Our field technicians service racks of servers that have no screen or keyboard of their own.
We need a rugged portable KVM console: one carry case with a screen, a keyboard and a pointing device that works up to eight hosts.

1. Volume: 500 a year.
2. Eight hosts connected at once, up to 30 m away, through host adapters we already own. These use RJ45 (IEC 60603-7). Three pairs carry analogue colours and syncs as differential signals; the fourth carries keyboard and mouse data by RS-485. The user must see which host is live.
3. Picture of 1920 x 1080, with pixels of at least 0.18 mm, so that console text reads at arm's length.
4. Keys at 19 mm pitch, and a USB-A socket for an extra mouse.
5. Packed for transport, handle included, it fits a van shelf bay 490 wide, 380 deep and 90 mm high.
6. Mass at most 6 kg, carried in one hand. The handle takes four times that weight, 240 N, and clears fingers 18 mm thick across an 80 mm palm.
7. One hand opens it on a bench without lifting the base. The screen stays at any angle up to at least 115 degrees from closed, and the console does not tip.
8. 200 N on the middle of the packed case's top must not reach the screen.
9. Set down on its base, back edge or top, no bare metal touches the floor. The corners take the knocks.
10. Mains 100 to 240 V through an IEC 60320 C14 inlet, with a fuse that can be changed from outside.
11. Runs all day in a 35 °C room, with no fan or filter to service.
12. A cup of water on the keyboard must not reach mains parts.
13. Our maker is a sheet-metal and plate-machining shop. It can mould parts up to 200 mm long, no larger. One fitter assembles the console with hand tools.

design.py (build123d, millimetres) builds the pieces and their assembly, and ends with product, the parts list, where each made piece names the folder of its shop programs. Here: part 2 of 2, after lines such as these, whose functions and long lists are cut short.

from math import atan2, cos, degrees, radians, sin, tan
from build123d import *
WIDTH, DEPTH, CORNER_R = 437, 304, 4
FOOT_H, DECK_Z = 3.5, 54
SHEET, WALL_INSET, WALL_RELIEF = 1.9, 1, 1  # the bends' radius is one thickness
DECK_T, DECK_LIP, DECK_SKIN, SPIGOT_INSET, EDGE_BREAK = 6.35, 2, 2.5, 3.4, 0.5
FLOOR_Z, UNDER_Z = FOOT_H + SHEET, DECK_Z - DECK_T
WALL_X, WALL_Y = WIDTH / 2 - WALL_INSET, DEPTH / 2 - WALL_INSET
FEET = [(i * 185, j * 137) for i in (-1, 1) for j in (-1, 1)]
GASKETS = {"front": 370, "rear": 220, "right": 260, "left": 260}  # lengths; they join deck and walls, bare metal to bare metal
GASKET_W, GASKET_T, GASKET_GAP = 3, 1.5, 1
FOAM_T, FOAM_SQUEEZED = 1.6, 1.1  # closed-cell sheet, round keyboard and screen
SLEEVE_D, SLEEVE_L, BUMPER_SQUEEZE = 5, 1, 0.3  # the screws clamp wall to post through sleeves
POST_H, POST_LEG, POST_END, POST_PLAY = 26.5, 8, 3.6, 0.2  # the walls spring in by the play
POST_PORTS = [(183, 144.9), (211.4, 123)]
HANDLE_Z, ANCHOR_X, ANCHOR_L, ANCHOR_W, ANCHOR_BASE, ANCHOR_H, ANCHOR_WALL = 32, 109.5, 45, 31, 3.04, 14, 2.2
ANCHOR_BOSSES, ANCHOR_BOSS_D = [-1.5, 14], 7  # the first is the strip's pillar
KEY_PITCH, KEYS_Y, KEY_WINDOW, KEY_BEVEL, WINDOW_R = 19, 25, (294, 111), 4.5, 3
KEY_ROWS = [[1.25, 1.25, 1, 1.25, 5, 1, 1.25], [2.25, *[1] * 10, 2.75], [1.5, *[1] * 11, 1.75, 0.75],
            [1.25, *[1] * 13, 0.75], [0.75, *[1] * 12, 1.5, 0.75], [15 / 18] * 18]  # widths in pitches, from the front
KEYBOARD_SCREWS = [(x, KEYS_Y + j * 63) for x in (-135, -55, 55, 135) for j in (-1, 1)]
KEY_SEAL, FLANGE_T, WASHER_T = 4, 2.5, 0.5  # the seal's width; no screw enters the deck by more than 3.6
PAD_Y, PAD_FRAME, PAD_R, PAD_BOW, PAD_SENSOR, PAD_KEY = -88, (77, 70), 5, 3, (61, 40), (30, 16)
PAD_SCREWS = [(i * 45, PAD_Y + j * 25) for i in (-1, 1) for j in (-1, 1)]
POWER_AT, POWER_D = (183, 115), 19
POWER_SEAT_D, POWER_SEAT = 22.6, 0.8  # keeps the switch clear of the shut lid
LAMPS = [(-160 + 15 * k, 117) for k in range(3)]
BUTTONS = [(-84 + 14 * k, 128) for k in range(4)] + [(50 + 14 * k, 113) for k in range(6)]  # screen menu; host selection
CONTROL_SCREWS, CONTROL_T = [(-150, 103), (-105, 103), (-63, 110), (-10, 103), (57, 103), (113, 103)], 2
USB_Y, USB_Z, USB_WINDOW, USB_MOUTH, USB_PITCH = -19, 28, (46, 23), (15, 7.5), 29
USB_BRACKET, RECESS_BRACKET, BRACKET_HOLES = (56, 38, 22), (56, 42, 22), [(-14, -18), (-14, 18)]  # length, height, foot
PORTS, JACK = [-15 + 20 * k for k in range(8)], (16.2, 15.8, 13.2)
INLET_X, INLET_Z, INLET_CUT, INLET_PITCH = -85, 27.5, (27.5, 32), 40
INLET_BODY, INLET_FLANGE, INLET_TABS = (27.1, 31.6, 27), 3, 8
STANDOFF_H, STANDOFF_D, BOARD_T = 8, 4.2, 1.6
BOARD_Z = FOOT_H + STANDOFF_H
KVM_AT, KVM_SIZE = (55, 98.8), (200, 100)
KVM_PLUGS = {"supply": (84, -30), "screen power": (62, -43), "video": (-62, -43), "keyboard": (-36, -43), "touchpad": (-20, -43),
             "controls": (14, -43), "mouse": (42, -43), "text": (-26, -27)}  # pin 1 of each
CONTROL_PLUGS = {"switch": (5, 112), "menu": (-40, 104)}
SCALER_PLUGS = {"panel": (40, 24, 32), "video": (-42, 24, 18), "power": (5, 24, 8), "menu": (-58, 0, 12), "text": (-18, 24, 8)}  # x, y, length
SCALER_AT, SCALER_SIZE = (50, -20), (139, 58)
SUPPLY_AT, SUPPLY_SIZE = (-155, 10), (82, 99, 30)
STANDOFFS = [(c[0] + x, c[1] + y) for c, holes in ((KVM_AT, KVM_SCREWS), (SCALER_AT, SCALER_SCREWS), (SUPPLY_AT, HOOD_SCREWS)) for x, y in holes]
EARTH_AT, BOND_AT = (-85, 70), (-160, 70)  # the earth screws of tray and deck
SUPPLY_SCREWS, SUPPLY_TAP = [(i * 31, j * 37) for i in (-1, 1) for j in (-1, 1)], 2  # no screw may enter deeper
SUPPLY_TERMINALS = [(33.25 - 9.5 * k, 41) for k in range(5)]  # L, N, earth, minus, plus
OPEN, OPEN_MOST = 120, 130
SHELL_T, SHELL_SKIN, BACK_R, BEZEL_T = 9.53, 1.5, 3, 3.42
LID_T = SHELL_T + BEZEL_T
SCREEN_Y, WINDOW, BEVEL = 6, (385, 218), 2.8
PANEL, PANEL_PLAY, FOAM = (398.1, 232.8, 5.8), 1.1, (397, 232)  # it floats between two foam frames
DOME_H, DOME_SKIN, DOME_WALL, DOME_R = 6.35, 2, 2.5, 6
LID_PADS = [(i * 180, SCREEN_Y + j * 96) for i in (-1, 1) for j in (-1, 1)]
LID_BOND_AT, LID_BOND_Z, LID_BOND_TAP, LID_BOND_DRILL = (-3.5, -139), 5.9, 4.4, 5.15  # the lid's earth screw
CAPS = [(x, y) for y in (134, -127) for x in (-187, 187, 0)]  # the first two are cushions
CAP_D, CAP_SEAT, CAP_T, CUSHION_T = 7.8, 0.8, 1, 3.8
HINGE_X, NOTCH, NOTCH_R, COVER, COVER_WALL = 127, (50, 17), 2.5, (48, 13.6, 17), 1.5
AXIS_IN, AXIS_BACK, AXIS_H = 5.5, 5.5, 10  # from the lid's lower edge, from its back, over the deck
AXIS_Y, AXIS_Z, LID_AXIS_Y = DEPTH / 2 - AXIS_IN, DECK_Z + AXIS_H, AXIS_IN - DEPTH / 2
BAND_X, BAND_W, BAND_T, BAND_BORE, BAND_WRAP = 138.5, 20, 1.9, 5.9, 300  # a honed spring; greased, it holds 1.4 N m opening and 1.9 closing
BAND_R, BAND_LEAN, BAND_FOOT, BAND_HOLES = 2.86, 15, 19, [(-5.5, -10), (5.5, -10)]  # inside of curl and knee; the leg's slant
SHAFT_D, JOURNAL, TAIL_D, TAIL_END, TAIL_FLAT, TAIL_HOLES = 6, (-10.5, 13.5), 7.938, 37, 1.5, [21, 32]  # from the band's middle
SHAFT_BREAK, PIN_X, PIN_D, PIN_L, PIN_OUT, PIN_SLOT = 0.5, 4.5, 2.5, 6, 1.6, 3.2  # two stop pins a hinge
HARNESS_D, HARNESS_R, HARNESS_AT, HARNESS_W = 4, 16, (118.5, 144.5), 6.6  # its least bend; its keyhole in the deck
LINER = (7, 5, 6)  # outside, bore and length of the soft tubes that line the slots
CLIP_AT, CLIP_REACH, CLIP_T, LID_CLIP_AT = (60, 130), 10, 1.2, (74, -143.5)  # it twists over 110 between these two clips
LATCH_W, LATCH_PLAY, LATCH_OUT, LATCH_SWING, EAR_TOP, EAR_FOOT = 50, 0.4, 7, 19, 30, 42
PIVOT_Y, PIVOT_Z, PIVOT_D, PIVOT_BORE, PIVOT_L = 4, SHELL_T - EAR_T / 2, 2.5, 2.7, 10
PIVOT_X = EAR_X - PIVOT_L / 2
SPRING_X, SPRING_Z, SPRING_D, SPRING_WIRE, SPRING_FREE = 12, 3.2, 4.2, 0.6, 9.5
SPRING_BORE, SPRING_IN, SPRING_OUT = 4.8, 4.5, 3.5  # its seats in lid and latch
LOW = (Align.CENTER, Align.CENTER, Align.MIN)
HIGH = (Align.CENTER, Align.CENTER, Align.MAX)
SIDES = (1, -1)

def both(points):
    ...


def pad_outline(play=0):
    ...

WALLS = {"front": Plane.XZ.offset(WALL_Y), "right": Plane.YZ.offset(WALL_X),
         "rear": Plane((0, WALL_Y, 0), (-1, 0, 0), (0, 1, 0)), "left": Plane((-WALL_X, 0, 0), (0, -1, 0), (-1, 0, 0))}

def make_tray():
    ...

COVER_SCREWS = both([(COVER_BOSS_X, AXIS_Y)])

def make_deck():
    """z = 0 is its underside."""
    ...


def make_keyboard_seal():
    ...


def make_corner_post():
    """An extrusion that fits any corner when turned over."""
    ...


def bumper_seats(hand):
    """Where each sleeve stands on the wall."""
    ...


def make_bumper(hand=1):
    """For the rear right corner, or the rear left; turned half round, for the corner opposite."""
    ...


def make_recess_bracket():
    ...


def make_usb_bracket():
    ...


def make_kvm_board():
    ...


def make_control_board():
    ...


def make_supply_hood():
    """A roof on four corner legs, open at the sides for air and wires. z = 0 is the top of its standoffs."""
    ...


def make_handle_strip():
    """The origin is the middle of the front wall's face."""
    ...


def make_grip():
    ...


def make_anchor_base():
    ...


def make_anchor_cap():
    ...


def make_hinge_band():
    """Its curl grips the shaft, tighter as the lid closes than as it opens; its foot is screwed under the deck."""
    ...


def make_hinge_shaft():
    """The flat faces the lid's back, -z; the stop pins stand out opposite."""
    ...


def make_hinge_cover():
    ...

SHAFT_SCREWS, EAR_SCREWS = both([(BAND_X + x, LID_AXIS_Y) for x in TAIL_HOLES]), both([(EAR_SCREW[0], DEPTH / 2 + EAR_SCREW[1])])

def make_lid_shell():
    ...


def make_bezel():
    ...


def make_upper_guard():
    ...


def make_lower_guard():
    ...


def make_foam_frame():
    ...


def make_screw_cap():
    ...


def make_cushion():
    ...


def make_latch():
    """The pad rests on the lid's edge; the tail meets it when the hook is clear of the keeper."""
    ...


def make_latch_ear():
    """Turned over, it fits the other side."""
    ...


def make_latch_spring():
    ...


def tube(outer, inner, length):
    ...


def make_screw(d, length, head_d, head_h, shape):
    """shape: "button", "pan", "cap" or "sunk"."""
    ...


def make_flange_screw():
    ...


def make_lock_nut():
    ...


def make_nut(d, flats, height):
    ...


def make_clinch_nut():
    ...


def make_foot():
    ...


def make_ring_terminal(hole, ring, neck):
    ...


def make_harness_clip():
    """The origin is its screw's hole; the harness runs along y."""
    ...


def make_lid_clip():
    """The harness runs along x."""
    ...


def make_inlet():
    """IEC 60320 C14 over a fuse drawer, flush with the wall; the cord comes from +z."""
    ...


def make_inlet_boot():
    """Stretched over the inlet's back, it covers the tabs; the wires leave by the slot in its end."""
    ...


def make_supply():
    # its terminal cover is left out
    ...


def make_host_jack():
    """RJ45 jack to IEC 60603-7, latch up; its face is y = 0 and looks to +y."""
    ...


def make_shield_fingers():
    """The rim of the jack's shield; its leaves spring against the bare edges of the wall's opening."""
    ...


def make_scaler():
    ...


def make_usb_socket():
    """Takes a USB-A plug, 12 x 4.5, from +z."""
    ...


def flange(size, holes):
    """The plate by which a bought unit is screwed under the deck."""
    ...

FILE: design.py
def key_places():
    """Middle, width and depth of each key."""
    keys, y = [], -2.8
    for row, depth in zip(KEY_ROWS, (1, 1, 1, 1, 1, 0.6)):
        keys += [(sum(row[:k]) + w / 2 - 7.5, y + depth / 2, w, depth) for k, w in enumerate(row)]
        y += depth
    keys += [(x, y, 1, 0.5) for x, y in ((5, -2.55), (6, -2.55), (7, -2.55), (6, -2.05))]
    return [[v * KEY_PITCH for v in key] for key in keys]


def make_keyboard():
    with BuildPart() as keyboard:
        add(flange((KEY_WINDOW[0] + 14, KEY_WINDOW[1] + 24), [(x, y - KEYS_Y) for x, y in KEYBOARD_SCREWS]))
        with BuildSketch():
            RectangleRounded(KEY_WINDOW[0] - 0.6, KEY_WINDOW[1] - 0.6, WINDOW_R)
        extrude(amount=DECK_T - 3)
        with BuildSketch(Plane.XY.offset(DECK_T - 3)):
            for x, y, width, depth in key_places():
                with Locations((x, y)):
                    Rectangle(width - 1.2, depth - 1.2)
        extrude(amount=3, taper=25)
    return keyboard.part


PAD_SENSOR_Y = PAD_FRAME[1] / 2 - 4 - PAD_SENSOR[1] / 2
PAD_KEYS = both([(PAD_KEY[0] / 2 + 0.5, PAD_SENSOR_Y - PAD_SENSOR[1] / 2 - 4 - PAD_KEY[1] / 2)])


def make_touchpad_frame():
    with BuildPart() as frame:
        extrude(pad_outline(), DECK_T + 0.8)
        chamfer(frame.faces().sort_by(Axis.Z)[-1].edges(), 0.8)
        add(flange((PAD_FRAME[0] + 22, PAD_FRAME[1] + 8), [(x, y - PAD_Y) for x, y in PAD_SCREWS]))
        with BuildSketch(Plane.XY.offset(DECK_T - 2)):
            with Locations((0, PAD_SENSOR_Y)):
                RectangleRounded(*PAD_SENSOR, 2)
            with Locations(*PAD_KEYS):
                RectangleRounded(PAD_KEY[0] + 0.6, PAD_KEY[1] + 0.6, 3.3)
        extrude(amount=3, mode=Mode.SUBTRACT)
    return frame.part


def slab(size, radius, height):
    with BuildPart() as part:
        with BuildSketch():
            RectangleRounded(*size, radius)
        extrude(amount=height)
    return part.part


def make_power_switch():
    # the rubber ring under its head is left out
    with BuildPart() as body:
        Cylinder(11, 2, align=LOW)
        chamfer(body.edges().sort_by(Axis.Z)[-1], 0.8)
        Cylinder(POWER_D / 2, 16, align=HIGH)
        Cylinder(POWER_D / 2 - 1, 30, align=HIGH)
        with Locations((0, 0, -30)), GridLocations(4.75, 0, 3, 1):
            Box(0.5, 2.8, 7, align=HIGH)
        with Locations((0, 0, 2)):
            Hole(7.35, 5.1)
    return body.part


def make_tact_switch():
    with BuildPart() as body:
        Box(6, 6, 3.5, align=LOW)
        with GridLocations(0, 4.5, 1, 2):
            Box(9, 0.7, 0.3, align=LOW)
        with Locations((0, 0, 3.5)):
            Hole(1.85, 1.3)
    return body.part


def make_lamp():
    with BuildPart() as lamp:
        Cylinder(1.5, 5.2, align=LOW)
        fillet(lamp.edges().sort_by(Axis.Z)[-1], 1.4)
        Cylinder(1.9, 1, align=LOW)
        with GridLocations(2.54, 0, 2, 1):
            Box(0.5, 0.5, 4, align=HIGH)
    return lamp.part


if __name__ == "__main__":
    lid = Location((0, AXIS_Y, AXIS_Z), (180 - OPEN, 0, 0)) * Pos(0, -LID_AXIS_Y, -AXIS_BACK)
    lid_edge, under, down = lid * Pos(0, DEPTH / 2), Pos(0, 0, UNDER_Z), Rot(180, 0, 0)
    hands = [Rot(0, 0, 0), Rot(0, 0, 180)]
    flips = [Rot(0, 0, 0), Rot(0, 180, 0), Rot(0, 0, 180), Rot(180, 0, 0)]
    handle = Pos(0, -WALL_Y, HANDLE_Z)
    anchors = [handle * Rot(90, 0, 0) * hand * Pos(ANCHOR_X, 0) for hand in hands]
    shafts = [lid * Pos(0, LID_AXIS_Y, AXIS_BACK) * hand * Pos(BAND_X, 0) for hand in hands]
    sleeves = [hand * seat for hand in hands for side in SIDES for seat in bumper_seats(side)]
    band_holes = [under * Pos(x, AXIS_Y + y, -BAND_T) * down for x, y in both([(BAND_X + x, y) for x, y in BAND_HOLES])]
    inlet = WALLS["rear"].location * Pos(-INLET_X, INLET_Z)
    inlet_holes = [inlet * Pos(side * INLET_PITCH / 2, 0) for side in SIDES]
    usb = WALLS["right"].location * Pos(USB_Y, USB_Z, -2 * SHEET)
    brackets = [Pos(WALL_X - SHEET, USB_Y, FLOOR_Z), Pos(0, SHEET - WALL_Y, FLOOR_Z) * Rot(0, 0, -90)]
    supply, earth = Pos(*SUPPLY_AT, FLOOR_Z), Pos(*EARTH_AT, FLOOR_Z)
    jacks = [Pos(x, WALL_Y, BOARD_Z + BOARD_T) for x in PORTS]
    supply_holes = [supply * Pos(*at, -SHEET) * down for at in SUPPLY_SCREWS]
    bonds = [under * Pos(*BOND_AT) * Rot(0, 0, 90) * down, lid * Pos(*LID_BOND_AT, LID_BOND_Z) * Rot(0, 0, 180)]
    lugs = [bonds[0] * Pos(0, 0, 0.4), bonds[1] * Pos(0, 0, 1.15) * down]
    clip, lid_clip = under * Pos(*CLIP_AT) * Rot(0, 0, 90) * Rot(0, 180, 0), lid * Pos(*LID_CLIP_AT, SHELL_SKIN)
    liners = [*[under * Pos(*at) for at in both([HARNESS_AT])],
              *[lid * Pos(side * (HINGE_X - NOTCH[0] / 2), LID_AXIS_Y, AXIS_BACK) * Rot(0, -side * 90, 0) for side in SIDES]]
    washer = tube(7, 3.2, WASHER_T)
    pad, power = under * Pos(0, PAD_Y), Pos(*POWER_AT, DECK_Z - POWER_SEAT)

    def button_head(length): return make_screw(3, length, 5.7, 1.65, "button")
    def sunk_head(length): return make_screw(3, length, 6.7, 1.85, "sunk")
    def copies(part, places): return [place * part for place in places]
    def gasket(wall): return WALLS[wall].location * Pos(0, UNDER_Z + 2.2, -SHEET - GASKET_GAP) * Box(GASKETS[wall], GASKET_W, GASKET_T, align=LOW)

    assembly = Compound(children=[
        Location() * make_tray(),  # Tray-1
        under * make_deck(),  # Deck-1
        gasket("front"),  # Front gasket-1
        gasket("rear"),  # Rear gasket-1
        *[gasket(wall) for wall in ("right", "left")],  # Side gasket
        *copies(make_corner_post(), [under * Pos(0, 0, -POST_H / 2) * flip for flip in flips]),  # Corner post
        *copies(make_screw(3, 30, 5.5, 3, "cap"), [under * Pos(x, j * y, -POST_H) * down for x, y in both(POST_PORTS) for j in SIDES]),  # Post screw
        *copies(make_bumper(1), hands),  # Right-hand bumper
        *copies(make_bumper(-1), hands),  # Left-hand bumper
        *copies(tube(SLEEVE_D, 3.2, SLEEVE_L), sleeves),  # Bumper sleeve
        *copies(make_flange_screw(), [sleeve * Pos(0, 0, SLEEVE_L) for sleeve in sleeves]),  # Bumper screw
        *copies(make_foot(), [Pos(*at, FOOT_H) for at in FEET]),  # Foot
        handle * make_handle_strip(),  # Handle strip-1
        handle * make_grip(),  # Grip-1
        *copies(make_anchor_base(), anchors),  # Anchor base
        *copies(make_anchor_cap(), [anchor * Pos(0, 0, ANCHOR_BASE) for anchor in anchors]),  # Anchor cap
        *copies(make_screw(3.5, 13, 6.6, 2.9, "pan"), [anchor * Pos(x, 0, -SHEET) * down for anchor in anchors for x in ANCHOR_BOSSES]),  # Anchor screw
        *copies(tube(STANDOFF_D, 3, STANDOFF_H), [Pos(*at, FOOT_H) for at in STANDOFFS]),  # Standoff
        Pos(*KVM_AT, BOARD_Z) * make_kvm_board(),  # KVM board-1
        *copies(make_host_jack(), jacks),  # Host jack
        *copies(make_shield_fingers(), jacks),  # Shield fingers
        Pos(*SCALER_AT, BOARD_Z) * make_scaler(),  # LCD controller-1
        *copies(button_head(6), [Pos(*at, BOARD_Z + BOARD_T) for at in STANDOFFS]),  # Board screw
        supply * make_supply(),  # Power supply-1
        Pos(*SUPPLY_AT, BOARD_Z) * make_supply_hood(),  # Supply hood-1
        *copies(tube(6, 3.2, 0.4), [*supply_holes, *bonds]),  # Lock washer
        *copies(button_head(4), [hole * Pos(0, 0, 0.4) for hole in supply_holes]),  # Supply screw
        inlet * make_inlet(),  # Mains inlet-1
        inlet * Pos(0, 0, -10) * make_inlet_boot(),  # Inlet boot-1
        *copies(button_head(10), inlet_holes),  # Inlet screw
        *copies(make_lock_nut(), [hole * Pos(0, 0, -SHEET - INLET_FLANGE) * down for hole in inlet_holes]),  # Inlet nut

        earth * Pos(0, 0, -SHEET) * down * make_screw(4, 12, 7.6, 2.2, "button"),  # Earth screw-1
        *copies(tube(8, 4.3, 0.5), [earth * Pos(0, 0, z) for z in (0, 5.2)]),  # Toothed washer
        *copies(make_nut(4, 7, 3.2), [earth * Pos(0, 0, z) for z in (1.25, 5.7)]),  # Earth nut
        *copies(make_ring_terminal(4.3, 8, 7), [earth * Pos(0, 0, z) * Rot(0, 0, turn) for z, turn in ((0.5, 90), (4.45, 180))]),  # Earth terminal
        *copies(make_ring_terminal(3.2, 5.7, 5), lugs),  # Bond terminal
        *copies(washer, [bond * Pos(0, 0, 1.15) for bond in bonds]),  # Bond washer
        *copies(button_head(5), [bond * Pos(0, 0, 1.15 + WASHER_T) for bond in bonds]),  # Bond screw
        clip * make_harness_clip(),  # Harness clip-1
        clip * Pos(0, 0, 2 * CLIP_T) * washer,  # Clip washer-1
        clip * Pos(0, 0, 2 * CLIP_T + WASHER_T) * button_head(6),  # Clip screw-1
        lid_clip * make_lid_clip(),  # Lid clip-1
        *copies(tube(*LINER), liners),  # Slot liner

        brackets[0] * make_usb_bracket(),  # USB bracket-1
        brackets[1] * make_recess_bracket(),  # Recess bracket-1
        *copies(make_clinch_nut(), [bracket * Pos(*at, SHEET) for bracket in brackets for at in BRACKET_HOLES]),  # Clinch nut
        *copies(button_head(6), [bracket * Pos(*at, -SHEET) * down for bracket in brackets for at in BRACKET_HOLES]),  # Bracket screw
        usb * make_usb_socket(),  # USB socket-1
        *copies(button_head(6), [usb * Pos(side * USB_PITCH / 2, 0, SHEET) for side in SIDES]),  # Socket screw
        under * Pos(0, KEYS_Y) * make_keyboard(),  # Keyboard-1
        under * Pos(0, KEYS_Y, FOAM_SQUEEZED - FOAM_T) * make_keyboard_seal(),  # Keyboard seal-1
        pad * make_touchpad_frame(),  # Touchpad frame-1
        pad * Pos(0, PAD_SENSOR_Y, DECK_T - 2) * slab(PAD_SENSOR, 2, 1.2),  # Touchpad sensor-1
        *copies(slab(PAD_KEY, 3, 2), [pad * Pos(*at, DECK_T - 1.2) for at in PAD_KEYS]),  # Touchpad key
        under * Pos(0, 0, -CONTROL_T) * make_control_board(),  # Control board-1
        *copies(make_tact_switch(), [under * Pos(*at) for at in BUTTONS]),  # Tactile switch
        *copies(tube(3.5, 0, 4.3), [under * Pos(*at, 2.7) for at in BUTTONS]),  # Button
        *copies(make_lamp(), [under * Pos(*at, 1.3) for at in LAMPS]),  # Lock lamp
        *copies(washer, [under * Pos(*at, -CONTROL_T) * down for at in CONTROL_SCREWS]),  # Deck washer
        *copies(button_head(6), [under * Pos(*at, -FLANGE_T) * down for at in KEYBOARD_SCREWS + PAD_SCREWS + CONTROL_SCREWS]),  # Deck screw
        power * make_power_switch(),  # Power switch-1
        power * Pos(0, 0, -0.5) * tube(14.5, 0, 2.8),  # Power button-1
        power * Pos(0, 0, POWER_SEAT - DECK_T - 3) * make_nut(POWER_D, 22, 3),  # Power nut-1
        *copies(make_hinge_band(), [Pos(side * BAND_X, AXIS_Y, AXIS_Z) for side in SIDES]),  # Hinge band
        *copies(washer, band_holes),  # Band washer
        *copies(button_head(6), [hole * Pos(0, 0, WASHER_T) for hole in band_holes]),  # Band screw
        *copies(make_hinge_cover(), [Pos(0, AXIS_Y, DECK_Z) * hand * Pos(HINGE_X, 0) for hand in hands]),  # Hinge cover
        *copies(make_screw(2.2, 13, 4, 1.8, "pan"), [under * Pos(*at) * down for at in COVER_SCREWS]),  # Cover screw
        *copies(make_hinge_shaft(), shafts),  # Hinge shaft
        *copies(tube(PIN_D, 1.5, PIN_L), [shaft * Pos(side * PIN_X, 0, SHAFT_D / 2 + PIN_OUT - PIN_L) for shaft in shafts for side in SIDES]),  # Stop pin
        *copies(sunk_head(8), [lid * Pos(*at, 0.05) * down for at in SHAFT_SCREWS]),  # Shaft screw
        lid * make_lid_shell(),  # Lid shell-1
        *copies(make_foot(), [lid * Pos(*at, -DOME_H) for at in LID_PADS]),  # Lid pad
        lid * Pos(0, SCREEN_Y, SHELL_SKIN + FOAM_SQUEEZED) * slab(PANEL[:2], 0.5, PANEL[2]),  # LCD panel-1
        *copies(make_foam_frame(), [lid * Pos(0, SCREEN_Y, z) for z in (SHELL_T - FOAM_T, SHELL_SKIN)]),  # Foam frame
        *copies(make_upper_guard(), [lid * Pos(0, 0, LID_T / 2) * flip for flip in flips[:2]]),  # Upper guard
        *copies(make_lower_guard(), [lid * Pos(0, 0, LID_T / 2) * flip for flip in flips[2:]]),  # Lower guard
        lid * Pos(0, 0, SHELL_T) * make_bezel(),  # Bezel-1
        *copies(sunk_head(8), [lid * Pos(*at, LID_T - CAP_SEAT - 0.05) for at in CAPS]),  # Bezel screw
        *copies(make_cushion(), [lid * Pos(*at, LID_T - CAP_SEAT) for at in CAPS[:2]]),  # Cushion
        *copies(make_screw_cap(), [lid * Pos(*at, LID_T - CAP_SEAT) for at in CAPS[2:]]),  # Screw cap
        lid_edge * make_latch(),  # Latch-1
        *copies(make_latch_ear(), [lid_edge * Pos(0, 0, PIVOT_Z) * flip for flip in flips[:2]]),  # Latch ear
        *copies(sunk_head(8), [lid * Pos(*at, 0.05) * down for at in EAR_SCREWS]),  # Ear screw
        *copies(tube(PIVOT_D, 0, PIVOT_L), [lid_edge * Pos(side * PIVOT_X, PIVOT_Y, PIVOT_Z) * Rot(0, side * 90, 0) for side in SIDES]),  # Latch pin
        *copies(make_latch_spring(), [lid_edge * Pos(side * SPRING_X, -SPRING_IN, SPRING_Z) * Rot(-90, 0, 0) for side in SIDES]),  # Latch spring
    ])

    def each(name, count): return [f"{name}-{k + 1}" for k in range(count)]
    def at(place, *point): return list((place * Pos(*point)).position)
    def put(way, travel, *names): return {"put": [n for name in names for n in ([name] if isinstance(name, str) else name)], "from": list(way), "travel": travel}
    def made(folder, material, finish): return {"folder": folder, "material": material, "finish": finish}
    def bought(name, material, finish, grams, threads=()): return {"bought": name, "material": material, "finish": finish, "grams": grams, "threads": list(threads)}
    def thread(d, pitch, x, y, z0, z1, male=False): return {"male": male, "d": d, "pitch": pitch, "from": [x, y, z0], "to": [x, y, z1]}
    def cable(d, colour, *points): return {"d": d, "finish": f"{colour} plastic", "through": [[(body or ["base"])[0], list(point), list(way)] for point, way, *body in points]}
    def kvm_plug(name, along=3): return KVM_AT[0] + KVM_PLUGS[name][0] + along, KVM_AT[1] + KVM_PLUGS[name][1], BOARD_Z + BOARD_T
    def scaler_plug(name): return SCALER_AT[0] + SCALER_PLUGS[name][0], SCALER_AT[1] + SCALER_PLUGS[name][1], BOARD_Z + 8
    def control_plug(name): return CONTROL_PLUGS[name][0], CONTROL_PLUGS[name][1], UNDER_Z - CONTROL_T
    def terminal(k): return at(supply, *SUPPLY_TERMINALS[k], 19.5)
    def inlet_tab(x, y): return at(inlet, x, y, -INLET_BODY[2] - INLET_TABS)

    def through_hinge(side):
        """Up through the deck, round one wide bend, and along the hinge's axis into the lid."""
        mouth, inward = HINGE_X - COVER[0] / 2, (-side, 0, 0)
        return [((side * (mouth + HARNESS_R), HARNESS_AT[1], AXIS_Z - HARNESS_R), UP), ((side * mouth, AXIS_Y, AXIS_Z), inward),
                (at(lid, side * (mouth - 1 - LINER[2]), LID_AXIS_Y, AXIS_BACK), inward, "lid")]

    UP, DOWN, FRONT, REAR, RIGHT, LEFT = (0, 0, 1), (0, 0, -1), (0, -1, 0), (0, 1, 0), (1, 0, 0), (-1, 0, 0)
    lid_up, lid_face = (0, -cos(radians(OPEN)), sin(radians(OPEN))), (0, -sin(radians(OPEN)), -cos(radians(OPEN)))
    lid_back = [-v for v in lid_face]
    PLATE, BENT, RUBBER = "aluminium 6061-T6", "aluminium 5052-H32", "rubber EPDM"
    BLACK, GREY = "#1d1d1f paint", "#38383a paint"
    TOUCHPAD, TACTILE, SWITCH = "panel-mount touchpad 77 x 73 with two keys, PS/2, 5 V", "tactile switch, 6 mm square, 7 high, 1.6 N, 12 V 50 mA", "latching stainless push switch M19, 250 V 5 A"
    RJ45, FABRIC = "RJ45 jack, shielded, right-angle, with panel earthing fingers", "self-adhesive EMI gasket, conductive fabric over foam, 3 x 1.5, cut to length"
    springs = [(f"Latch spring-{k + 1}", side * SPRING_X) for k, side in enumerate(SIDES)]
    wall_ways = [REAR, RIGHT] * 2 + [REAR, LEFT] * 2 + [FRONT, LEFT] * 2 + [FRONT, RIGHT] * 2  # of the bumpers' screws

    product = {
        "name": "Rugged portable KVM console", "yearly": 500,
        "pieces": {
            "Tray": made("tray", BENT, BLACK),
            "Deck": made("deck", PLATE, BLACK),
            "Corner post": made("corner_post", "aluminium 6063-T6", "aluminium"),
            "Right-hand bumper": made("right_bumper", RUBBER, "black rubber"),
            "Left-hand bumper": made("left_bumper", RUBBER, "black rubber"),
            "Handle strip": made("handle_strip", "stainless spring steel 301", "stainless steel"),
            "Grip": made("grip", RUBBER, "black rubber"),
            "Anchor base": made("anchor_base", BENT, BLACK),
            "Anchor cap": made("anchor_cap", "PA6-GF30", "black plastic"),
            "USB bracket": made("usb_bracket", BENT, BLACK),
            "Recess bracket": made("recess_bracket", BENT, BLACK),
            "Keyboard seal": made("keyboard_seal", "foam", "black foam"),
            "KVM board": made("kvm_board", "FR4", "green plastic"),
            "Control board": made("control_board", "FR4", "green plastic"),
            "Supply hood": made("supply_hood", "PA6-GF30", "black plastic"),  # in a flame-retardant grade
            "Hinge band": made("hinge_band", "steel C45", "blackened steel"),
            "Hinge shaft": made("hinge_shaft", "alloy steel 42CrMo4", "blackened steel"),
            "Hinge cover": made("hinge_cover", "PC-ABS", "black plastic"),
            "Lid shell": made("lid_shell", PLATE, GREY),
            "Bezel": made("bezel", PLATE, GREY),
            "Upper guard": made("upper_guard", RUBBER, "black rubber"),
            "Lower guard": made("lower_guard", RUBBER, "black rubber"),
            "Foam frame": made("foam_frame", "foam", "black foam"),
            "Screw cap": made("screw_cap", RUBBER, "black rubber"),
            "Cushion": made("cushion", RUBBER, "black rubber"),
            "Latch": made("latch", PLATE, BLACK),
            "Latch ear": made("latch_ear", PLATE, GREY),
            "Latch spring": made("latch_spring", "spring steel", "steel"),
            "LCD panel": bought("LCD panel 17.3 inch, 1920 x 1080, LED backlight, 12 V 8 W", "glass", "#9a9a9a plastic", 570),
            "LCD controller": bought("LCD controller board, RGB to LVDS, with on-screen text from a serial port, 12 V 3 W", "FR4", "green plastic", 60),
            "Keyboard": bought("panel-mount scissor keyboard, spill-proof with a closed back, 19 mm pitch, 2.5 mm stroke, PS/2, 5 V", "ABS", "black plastic", 220),
            "Touchpad frame": bought(TOUCHPAD, "ABS", "black plastic", 35),
            "Touchpad sensor": bought(TOUCHPAD, "PET", "#8b8b96 plastic", 5),
            "Touchpad key": bought(TOUCHPAD, "ABS", "#3a3a3a plastic", 1),
            "Tactile switch": bought(TACTILE, "pa6", "black plastic", 0.25),
            "Button": bought(TACTILE, "pom", "grey plastic", 0.06),
            "Lock lamp": {"bought": "LED 3", "finish": "#b8e0b8 plastic"},
            "Power switch": bought(SWITCH, "stainless steel 304", "stainless steel", 21.6, [thread(POWER_D, 1, 0, 0, 0, -16, True)]),
            "Power button": bought(SWITCH, "stainless steel 304", "stainless steel", 3.6),
            "Power nut": bought(SWITCH, "nickel brass", "nickel", 4.2, [thread(POWER_D, 1, 0, 0, 3, 0)]),
            "Power supply": bought("mains power supply in a vented case, 85-264 V to 12 V 4.2 A, 50 W", "aluminium", "aluminium", 230, [thread(3, 0.5, *xy, 0, SUPPLY_TAP) for xy in SUPPLY_SCREWS]),
            "Mains inlet": bought("mains inlet IEC 60320 C14, rear-mounted, 250 V 10 A, with fuse T1A", "pa6", "black plastic", 18),
            "Inlet boot": bought("insulating boot for a fused C14 inlet", "pvc", "black plastic", 5.5),
            "Host jack": bought(RJ45, "brass", "nickel", 4),
            "Shield fingers": {**bought(RJ45, "brass", "nickel", 0.1), "flexible": True},
            **{f"{name} gasket": bought(FABRIC, "foam", "grey foam", grams) for name, grams in (("Front", 0.7), ("Rear", 0.4), ("Side", 0.5))},
            "USB socket": bought("USB-A panel socket on a lead, 5 V", "pvc", "#9c9c9c plastic", 12, [thread(3, 0.5, side * USB_PITCH / 2, 0, 0, -7) for side in SIDES]),
            "Earth terminal": bought("crimp ring terminal M4, insulated, 0.5-1.5 mm2", "copper, tinned", "tin", 0.6),
            "Bond terminal": bought("crimp ring terminal M3, insulated, 0.5-1.5 mm2", "copper, tinned", "tin", 0.5),
            "Lock washer": bought("toothed lock washer DIN 6798 A 3.2", "spring steel", "zinc steel", 0.06),
            "Harness clip": bought("nylon P-clip 4 mm, 10 wide", "pa6", "black plastic", 0.55),
            "Lid clip": bought("self-adhesive nylon cable clip 4 mm, 10 x 10", "pa6", "black plastic", 0.35),
            "Slot liner": bought("silicone tube 5 x 7, cut 6 long", "silicone", "black rubber", 0.13),
            "Bumper sleeve": bought("spacer sleeve 3.2 x 5 x 1", "stainless steel 303", "stainless steel", 0.1),
            "Bumper screw": bought("flanged button head screw ISO 7380-2 M3 x 10", "steel", "blackened steel", 0.8, [thread(3, 0.5, 0, 0, 0, -10, True)]),
            "Toothed washer": bought("toothed lock washer DIN 6798 A 4.3", "spring steel", "zinc steel", 0.14),
            "Stop pin": bought("slotted spring pin ISO 8752 2.5 x 6", "spring steel", "blackened steel", 0.15),
            "Foot": {"bought": "FOOT 12x3.5"}, "Lid pad": {"bought": "FOOT 12x3.5"}, "Standoff": {"bought": "STANDOFF M3x8"}, "Earth screw": {"bought": "ISO7380 M4x12"},
            "Clinch nut": {"bought": "CLINCH M3"}, "Earth nut": {"bought": "ISO4032 M4"}, "Inlet nut": {"bought": "ISO10511 M3"},
            **{f"{name} washer": {"bought": "ISO7089 M3"} for name in ("Clip", "Deck", "Band", "Bond")},
            "Latch pin": bought("grooved pin ISO 8745 2.5 x 10, grooved over half its length", "stainless steel 303", "stainless steel", 0.4),
            **{f"{name} screw": {"bought": size, "finish": "blackened steel"} for size, names in {
                "ISO4762 M3x30": ["Post"], "ISO7380 M3x4": ["Supply"], "ISO7380 M3x5": ["Bond"], "ISO7380 M3x6": ["Board", "Bracket", "Socket", "Deck", "Band", "Clip"],
                "ISO10642 M3x8": ["Shaft", "Bezel", "Ear"], "ISO7380 M3x10": ["Inlet"], "TAPPING 3.5x13": ["Anchor"], "TAPPING 2.2x13": ["Cover"]}.items() for name in names},
        },
        "bodies": {
            "base": ["Tray-1"],
            "lid": ["Lid shell-1", "LCD panel-1", "Bezel-1", "Lid clip-1", "Slot liner-3", "Slot liner-4", "Lock washer-6", "Bond terminal-2", "Bond washer-2", "Bond screw-2",
                    *each("Bezel screw", 6), *[n for name in ("Screw cap", "Shaft screw", "Stop pin", "Lid pad") for n in each(name, 4)],
                    *[n for name in ("Hinge shaft", "Foam frame", "Upper guard", "Lower guard", "Cushion", "Latch ear", "Ear screw", "Latch pin", "Latch spring") for n in each(name, 2)]],
            "latch": ["Latch-1"], "power": ["Power button-1"],
            **{f"click {k + 1}": [name] for k, name in enumerate(each("Touchpad key", 2))},
            **{f"button {k + 1}": [name] for k, name in enumerate(each("Button", len(BUTTONS)))},
        },
        "joins": [  # machine screws without a lock washer or lock nut go in with thread locker
            *[[name, "Tray-1", "press"] for name in each("Standoff", len(STANDOFFS))],  # these and the nuts are clinched
            *[[name, bracket, "press"] for name, bracket in zip(each("Clinch nut", 4), ["USB bracket-1"] * 2 + ["Recess bracket-1"] * 2)],
            *[[pin, ear, "press"] for pin, ear in zip(each("Latch pin", 2), each("Latch ear", 2))],  # grooved and spring pins are oversize, and drawn at their holes' size
            *[[pin, f"Hinge shaft-{k // 2 + 1}", "press"] for k, pin in enumerate(each("Stop pin", 4))],
            *[[name, "Tray-1", "glue"] for name in each("Foot", 4)],
            *[[name, "Bezel-1", "glue"] for name in ["Foam frame-1", *each("Screw cap", 4), *each("Cushion", 2)]],
            *[[name, "KVM board-1", "solder"] for name in each("Host jack", len(PORTS))],
            *[[name, "Control board-1", "solder"] for name in each("Tactile switch", len(BUTTONS)) + each("Lock lamp", len(LAMPS))],
            *[[name, "Lid shell-1", "glue"] for name in ["Foam frame-2", "Lid clip-1", *each("Lid pad", 4)]],  # each glue join is adhesive backing
            *[[name, "Deck-1", "glue"] for name in ["Keyboard seal-1", "Front gasket-1", "Rear gasket-1", *each("Side gasket", 2)]],
            *[[name, slotted, "press"] for name, slotted in zip(each("Slot liner", 4), ["Deck-1"] * 2 + ["Lid shell-1"] * 2)],
            ["Inlet boot-1", "Mains inlet-1", "press"],  # then sealed with silicone, as is its slot round the wires
            *[[fingers, jack, "crimp"] for fingers, jack in zip(each("Shield fingers", len(PORTS)), each("Host jack", len(PORTS)))],  # the jack comes so
            ["Touchpad sensor-1", "Touchpad frame-1", "glue"],  # the touchpad comes so
            ["Grip-1", "Handle strip-1", "overmould"],
        ],
        "joints": [
            {"name": "lid", "type": "hinge", "on": "base", "moves": "lid", "at": [0, AXIS_Y, AXIS_Z], "axis": LEFT, "range": [-OPEN, OPEN_MOST - OPEN],
             "after": {"latch": LATCH_SWING}, "holds_by": ["Hinge band-1", "Hinge shaft-1"]},  # both hinges hold alike, and the latch also snaps shut by its ramp
            {"name": "latch", "type": "hinge", "on": "lid", "moves": "latch", "at": at(lid_edge, 0, PIVOT_Y, PIVOT_Z), "axis": LEFT, "range": [0, LATCH_SWING]},
            {"name": "power", "type": "slide", "on": "base", "moves": "power", "at": at(power, 0, 0, 2), "axis": DOWN, "range": [0, 2.5]},
            *[{"name": f"click {k + 1}", "type": "slide", "on": "base", "moves": f"click {k + 1}", "at": at(pad, *xy, DECK_T), "axis": DOWN, "range": [0, 0.7]} for k, xy in enumerate(PAD_KEYS)],
            *[{"name": f"button {k + 1}", "type": "slide", "on": "base", "moves": f"button {k + 1}", "at": [*xy, DECK_Z], "axis": DOWN, "range": [0, 0.25]} for k, xy in enumerate(BUTTONS)],
        ],
        "stops": [  # all four pins and both cushions bear
                  {"joint": "lid", "at": OPEN_MOST - OPEN, "between": ["Stop pin-1", "Hinge band-1"]}, {"joint": "lid", "at": -OPEN, "between": ["Cushion-1", "Deck-1"]},
                  {"joint": "latch", "at": 0, "between": ["Latch-1", "Lid shell-1"]}, {"joint": "latch", "at": LATCH_SWING, "between": ["Latch-1", "Lid shell-1"]}],

        "springs": [{"copy": name, "from": ["lid", at(lid_edge, x, -SPRING_IN, SPRING_Z)], "to": ["latch", at(lid_edge, x, SPRING_OUT, SPRING_Z)]} for name, x in springs],

        "cables": [  # single wires of 0.75 mm2 and sleeved bundles; plugs, ties and the slack for lifting the deck are left out
            cable(2.4, "brown", (inlet_tab(-7, 3), FRONT), (at(supply, SUPPLY_TERMINALS[0][0], 52, 30), FRONT), (terminal(0), DOWN)),  # live, behind the fuse
            cable(2.4, "blue", (inlet_tab(7, 3), FRONT), (at(supply, SUPPLY_TERMINALS[1][0], 52, 30), FRONT), (terminal(1), DOWN)),
            cable(2.4, "green", (inlet_tab(0, 7), FRONT), (at(earth, 0, 17, 2.3), FRONT)),
            cable(2.4, "green", (at(earth, -17, 0, 6.25), LEFT), (at(supply, SUPPLY_TERMINALS[2][0], 52, 30), FRONT), (terminal(2), DOWN)),
            cable(2.4, "green", (at(earth, -17, 0, 6.25), LEFT), ((-135, 100, 22), LEFT), ((BOND_AT[0], 96, 38), UP), (at(lugs[0], 15, 0, 1.8), FRONT)),
            cable(2.4, "green", (at(lugs[0], 15, 0, 1.8), REAR), ((-150, 105, 39), REAR), ((-125, 130, 35), REAR), *through_hinge(-1), (at(lugs[1], 15, 0, 1.8), RIGHT, "lid")),
            cable(2, "red", (terminal(4), UP), ((-140, 48, 38), RIGHT), ((-60, 35, 36), RIGHT), ((160, 35, 30), RIGHT), ((POWER_AT[0] - 5, 90, 10), REAR), (at(power, -4.75, 0, -37), UP)),
            cable(2, "red", (at(power, 0, 0, -37), DOWN), ((POWER_AT[0], 90, 12), FRONT), ((165, 72, 30), LEFT), (kvm_plug("supply", 0), DOWN)),
            cable(2, "black", (terminal(3), UP), ((-135, 51, 36), RIGHT), ((-60, 38, 36), RIGHT), ((125, 38, 36), RIGHT), (kvm_plug("supply", 3.96), DOWN)),
            cable(3.5, "black", (kvm_plug("screen power"), UP), ((95, 32, 30), LEFT), (scaler_plug("power"), DOWN)),
            cable(4, "black", (kvm_plug("video"), UP), (scaler_plug("video"), DOWN)),
            cable(2.5, "grey", (kvm_plug("text"), UP), ((32, 45, 36), FRONT), (scaler_plug("text"), DOWN)),
            cable(3, "grey", ((20, 10, UNDER_Z - 2), DOWN), (kvm_plug("keyboard"), DOWN)),
            cable(3, "grey", (at(pad, 0, 20, -2), DOWN), ((30, -30, 32), REAR), ((34, 30, 32), REAR), (kvm_plug("touchpad"), DOWN)),
            cable(4, "grey", (control_plug("switch"), DOWN), (kvm_plug("controls"), DOWN)),
            cable(3, "grey", (control_plug("menu"), DOWN), ((-25, 60, 28), FRONT), ((-10, 0, 30), FRONT), (scaler_plug("menu"), DOWN)),
            cable(4, "black", (at(usb, 0, 0, -28), LEFT), ((130, 20, 28), REAR), (kvm_plug("mouse"), DOWN)),
            cable(HARNESS_D, "black", (scaler_plug("panel"), UP), ((90, 25, 40.5), REAR), *[((CLIP_AT[0] - 25, y, 40.5), REAR) for y in (100, 120)],
                  *[(at(clip, -CLIP_REACH, y, CLIP_T + HARNESS_D / 2), RIGHT) for y in (5, -5)],
                  ((HINGE_X - COVER[0] / 2, HARNESS_AT[1], AXIS_Z - 2 * HARNESS_R), RIGHT), *through_hinge(1),
                  *[(at(lid_clip, x, 0, AXIS_BACK - SHELL_SKIN), LEFT, "lid") for x in (5, -5)],
                  *[(at(lid, LID_CLIP_AT[0] - 5 - HARNESS_R, y, AXIS_BACK), lid_up, "lid") for y in (LID_CLIP_AT[1] + HARNESS_R, SCREEN_Y - PANEL[1] / 2)]),
        ],
        "order": [
            {"put": ["Tray-1"]},
            put(DOWN, 20, each("Standoff", len(STANDOFFS)), "Earth screw-1"),
            put(FRONT, 20, each("Anchor base", 2)),
            {"group": "handle", "steps": [{"put": ["Handle strip-1"]}, {"put": ["Grip-1"], "in_place": "poured"}]},  # pressed round the strip and cured
            put(FRONT, 40, "@handle"),
            put(FRONT, 30, each("Anchor cap", 2)),
            put(REAR, 20, each("Anchor screw", 4)),
            put(FRONT, 10, "Mains inlet-1"), put(REAR, 20, each("Inlet screw", 2)), put(FRONT, 10, each("Inlet nut", 2)), put(FRONT, 30, "Inlet boot-1"),
            put(UP, 60, "Power supply-1"), put(DOWN, 10, each("Lock washer", 4)), put(DOWN, 10, each("Supply screw", 4)),
            *[put(UP, 60, name) for name in ("Toothed washer-1", "Earth terminal-1", "Earth nut-1", "Earth terminal-2", "Toothed washer-2", "Earth nut-2")],
            {"group": "switch", "steps": [{"put": ["KVM board-1"]}, put(UP, 20, each("Host jack", len(PORTS)), each("Shield fingers", len(PORTS)))]},
            {"put": ["@switch"], "path": [[0, -5, 0], [0, 0, 60]]},
            put(UP, 60, "LCD controller-1"), put(UP, 60, "Supply hood-1"), put(UP, 60, each("Board screw", len(STANDOFFS))),
            {"group": "mouse port", "steps": [{"put": ["USB bracket-1"]}, put(UP, 10, each("Clinch nut", 2)), put(LEFT, 10, "USB socket-1"), put(RIGHT, 10, each("Socket screw", 2))]},
            {"put": ["@mouse port"], "path": [[-5, 0, 0], [0, 0, 60]]},
            {"group": "recess", "steps": [{"put": ["Recess bracket-1"]}, put(UP, 10, each("Clinch nut", 4)[2:])]},
            put(UP, 60, "@recess"), put(DOWN, 10, each("Bracket screw", 4)),
            {"group": "top", "steps": [
                {"put": ["Deck-1"]},
                put(FRONT, 10, "Front gasket-1"), put(REAR, 10, "Rear gasket-1"), put(RIGHT, 10, "Side gasket-1"), put(LEFT, 10, "Side gasket-2"),
                put(DOWN, 10, "Keyboard seal-1"), put(DOWN, 20, "Keyboard-1"), put(DOWN, 20, "Touchpad frame-1", "Touchpad sensor-1", each("Touchpad key", 2)),
                {"group": "controls", "steps": [{"put": ["Control board-1"]}, put(UP, 10, each("Tactile switch", len(BUTTONS)), each("Button", len(BUTTONS))), put(UP, 10, each("Lock lamp", len(LAMPS)))]},
                put(DOWN, 20, "@controls"), put(DOWN, 10, each("Deck washer", len(CONTROL_SCREWS))), put(DOWN, 10, each("Deck screw", len(KEYBOARD_SCREWS + PAD_SCREWS + CONTROL_SCREWS))),
                put(UP, 45, "Power switch-1", "Power button-1"), put(DOWN, 40, "Power nut-1"),
                put(DOWN, 10, each("Corner post", 4)), put(DOWN, 40, each("Post screw", 8)), put(DOWN, 10, each("Slot liner", 2)),
                {"group": "display", "steps": [
                    {"put": ["Lid shell-1"]},
                    {"group": "catch", "steps": [{"put": ["Latch-1"]}, *[step for k, outward, inward in ((1, RIGHT, LEFT), (2, LEFT, RIGHT)) for step in (
                        {"group": f"ear {k}", "steps": [{"put": [f"Latch ear-{k}"]}, put(inward, 10, f"Latch pin-{k}")]}, put(outward, 10, f"@ear {k}"))]]},
                    put(lid_up, 15, each("Latch spring", 2)), put(lid_up, 20, "@catch"), put(lid_back, 12, each("Ear screw", 2)),
                    *[step for k, inward in ((1, LEFT), (2, RIGHT)) for step in (
                        {"group": f"hinge {k}", "steps": [{"put": [f"Hinge shaft-{k}"]}, put(inward, 35, f"Hinge band-{k}"),
                                                          put(lid_face, 10, each("Stop pin", 2 * k)[-2:]), put(UP, 25, f"Hinge cover-{k}")]},
                        put(lid_face, 40, f"@hinge {k}"))],
                    put(lid_back, 12, each("Shaft screw", 4), each("Lid pad", 4)),
                    *[put(lid_face, 12, name) for name in ("Lock washer-6", "Bond terminal-2", "Bond washer-2", "Bond screw-2")],
                    put(lid_face, 12, "Slot liner-3", "Slot liner-4", "Lid clip-1", "Foam frame-2"),
                    put(lid_face, 20, "LCD panel-1", each("Upper guard", 2), each("Lower guard", 2)),
                    {"group": "front", "steps": [{"put": ["Bezel-1"]}, put(lid_back, 10, "Foam frame-1")]},
                    put(lid_face, 40, "@front"), put(lid_face, 12, each("Bezel screw", 6)), put(lid_face, 10, each("Cushion", 2), each("Screw cap", 4))]},
                put(REAR, 40, "@display"),
                put(DOWN, 10, each("Band washer", 4)), put(DOWN, 20, each("Band screw", 4), each("Cover screw", 2)),
                *[put(DOWN, 10, name) for name in ("Harness clip-1", "Clip washer-1", "Clip screw-1", "Lock washer-5", "Bond terminal-1", "Bond washer-1", "Bond screw-1")]]},
            put(UP, 60, "@top"),
            *[put((i, j, 0), 30, name) for name, i, j in (("Right-hand bumper-1", 1, 1), ("Right-hand bumper-2", -1, -1), ("Left-hand bumper-1", -1, 1), ("Left-hand bumper-2", 1, -1))],
            *[put(way, 15, [copy for copy, its in zip(each(name, len(sleeves)), wall_ways) if its == way])
              for name in ("Bumper sleeve", "Bumper screw") for way in (REAR, FRONT, RIGHT, LEFT)],
            put(DOWN, 10, each("Foot", 4)),
        ],
        "show": [{"move": {"power": 2.5}, "seconds": 0.4}, {"light": True, "seconds": 0.6}, {"move": {"button 5": 0.25}, "seconds": 0.2}, {"move": {"button 5": 0}, "seconds": 0.2},
                 {"move": {"power": 0}, "seconds": 0.3}, {"light": False, "seconds": 0.1}, {"move": {"lid": -OPEN, "latch": LATCH_SWING}, "seconds": 1.6}, {"move": {"latch": 0}, "seconds": 0.4},
                 {"move": {"latch": LATCH_SWING}, "seconds": 0.4}, {"move": {"lid": 0}, "seconds": 1.6}, {"move": {"latch": 0}, "seconds": 0.2}],
        "spec": {"mates": [["Host jack-1", "RJ45 jack"], ["Mains inlet-1", "C14"]], "volts": 230, "watts": 25, "size": [443, None, None], "grams": 5400,
                 "loads": [{"on": "Grip-1", "newtons": 240, "way": FRONT}, {"joint": "latch", "newtons": 20}]},
    }
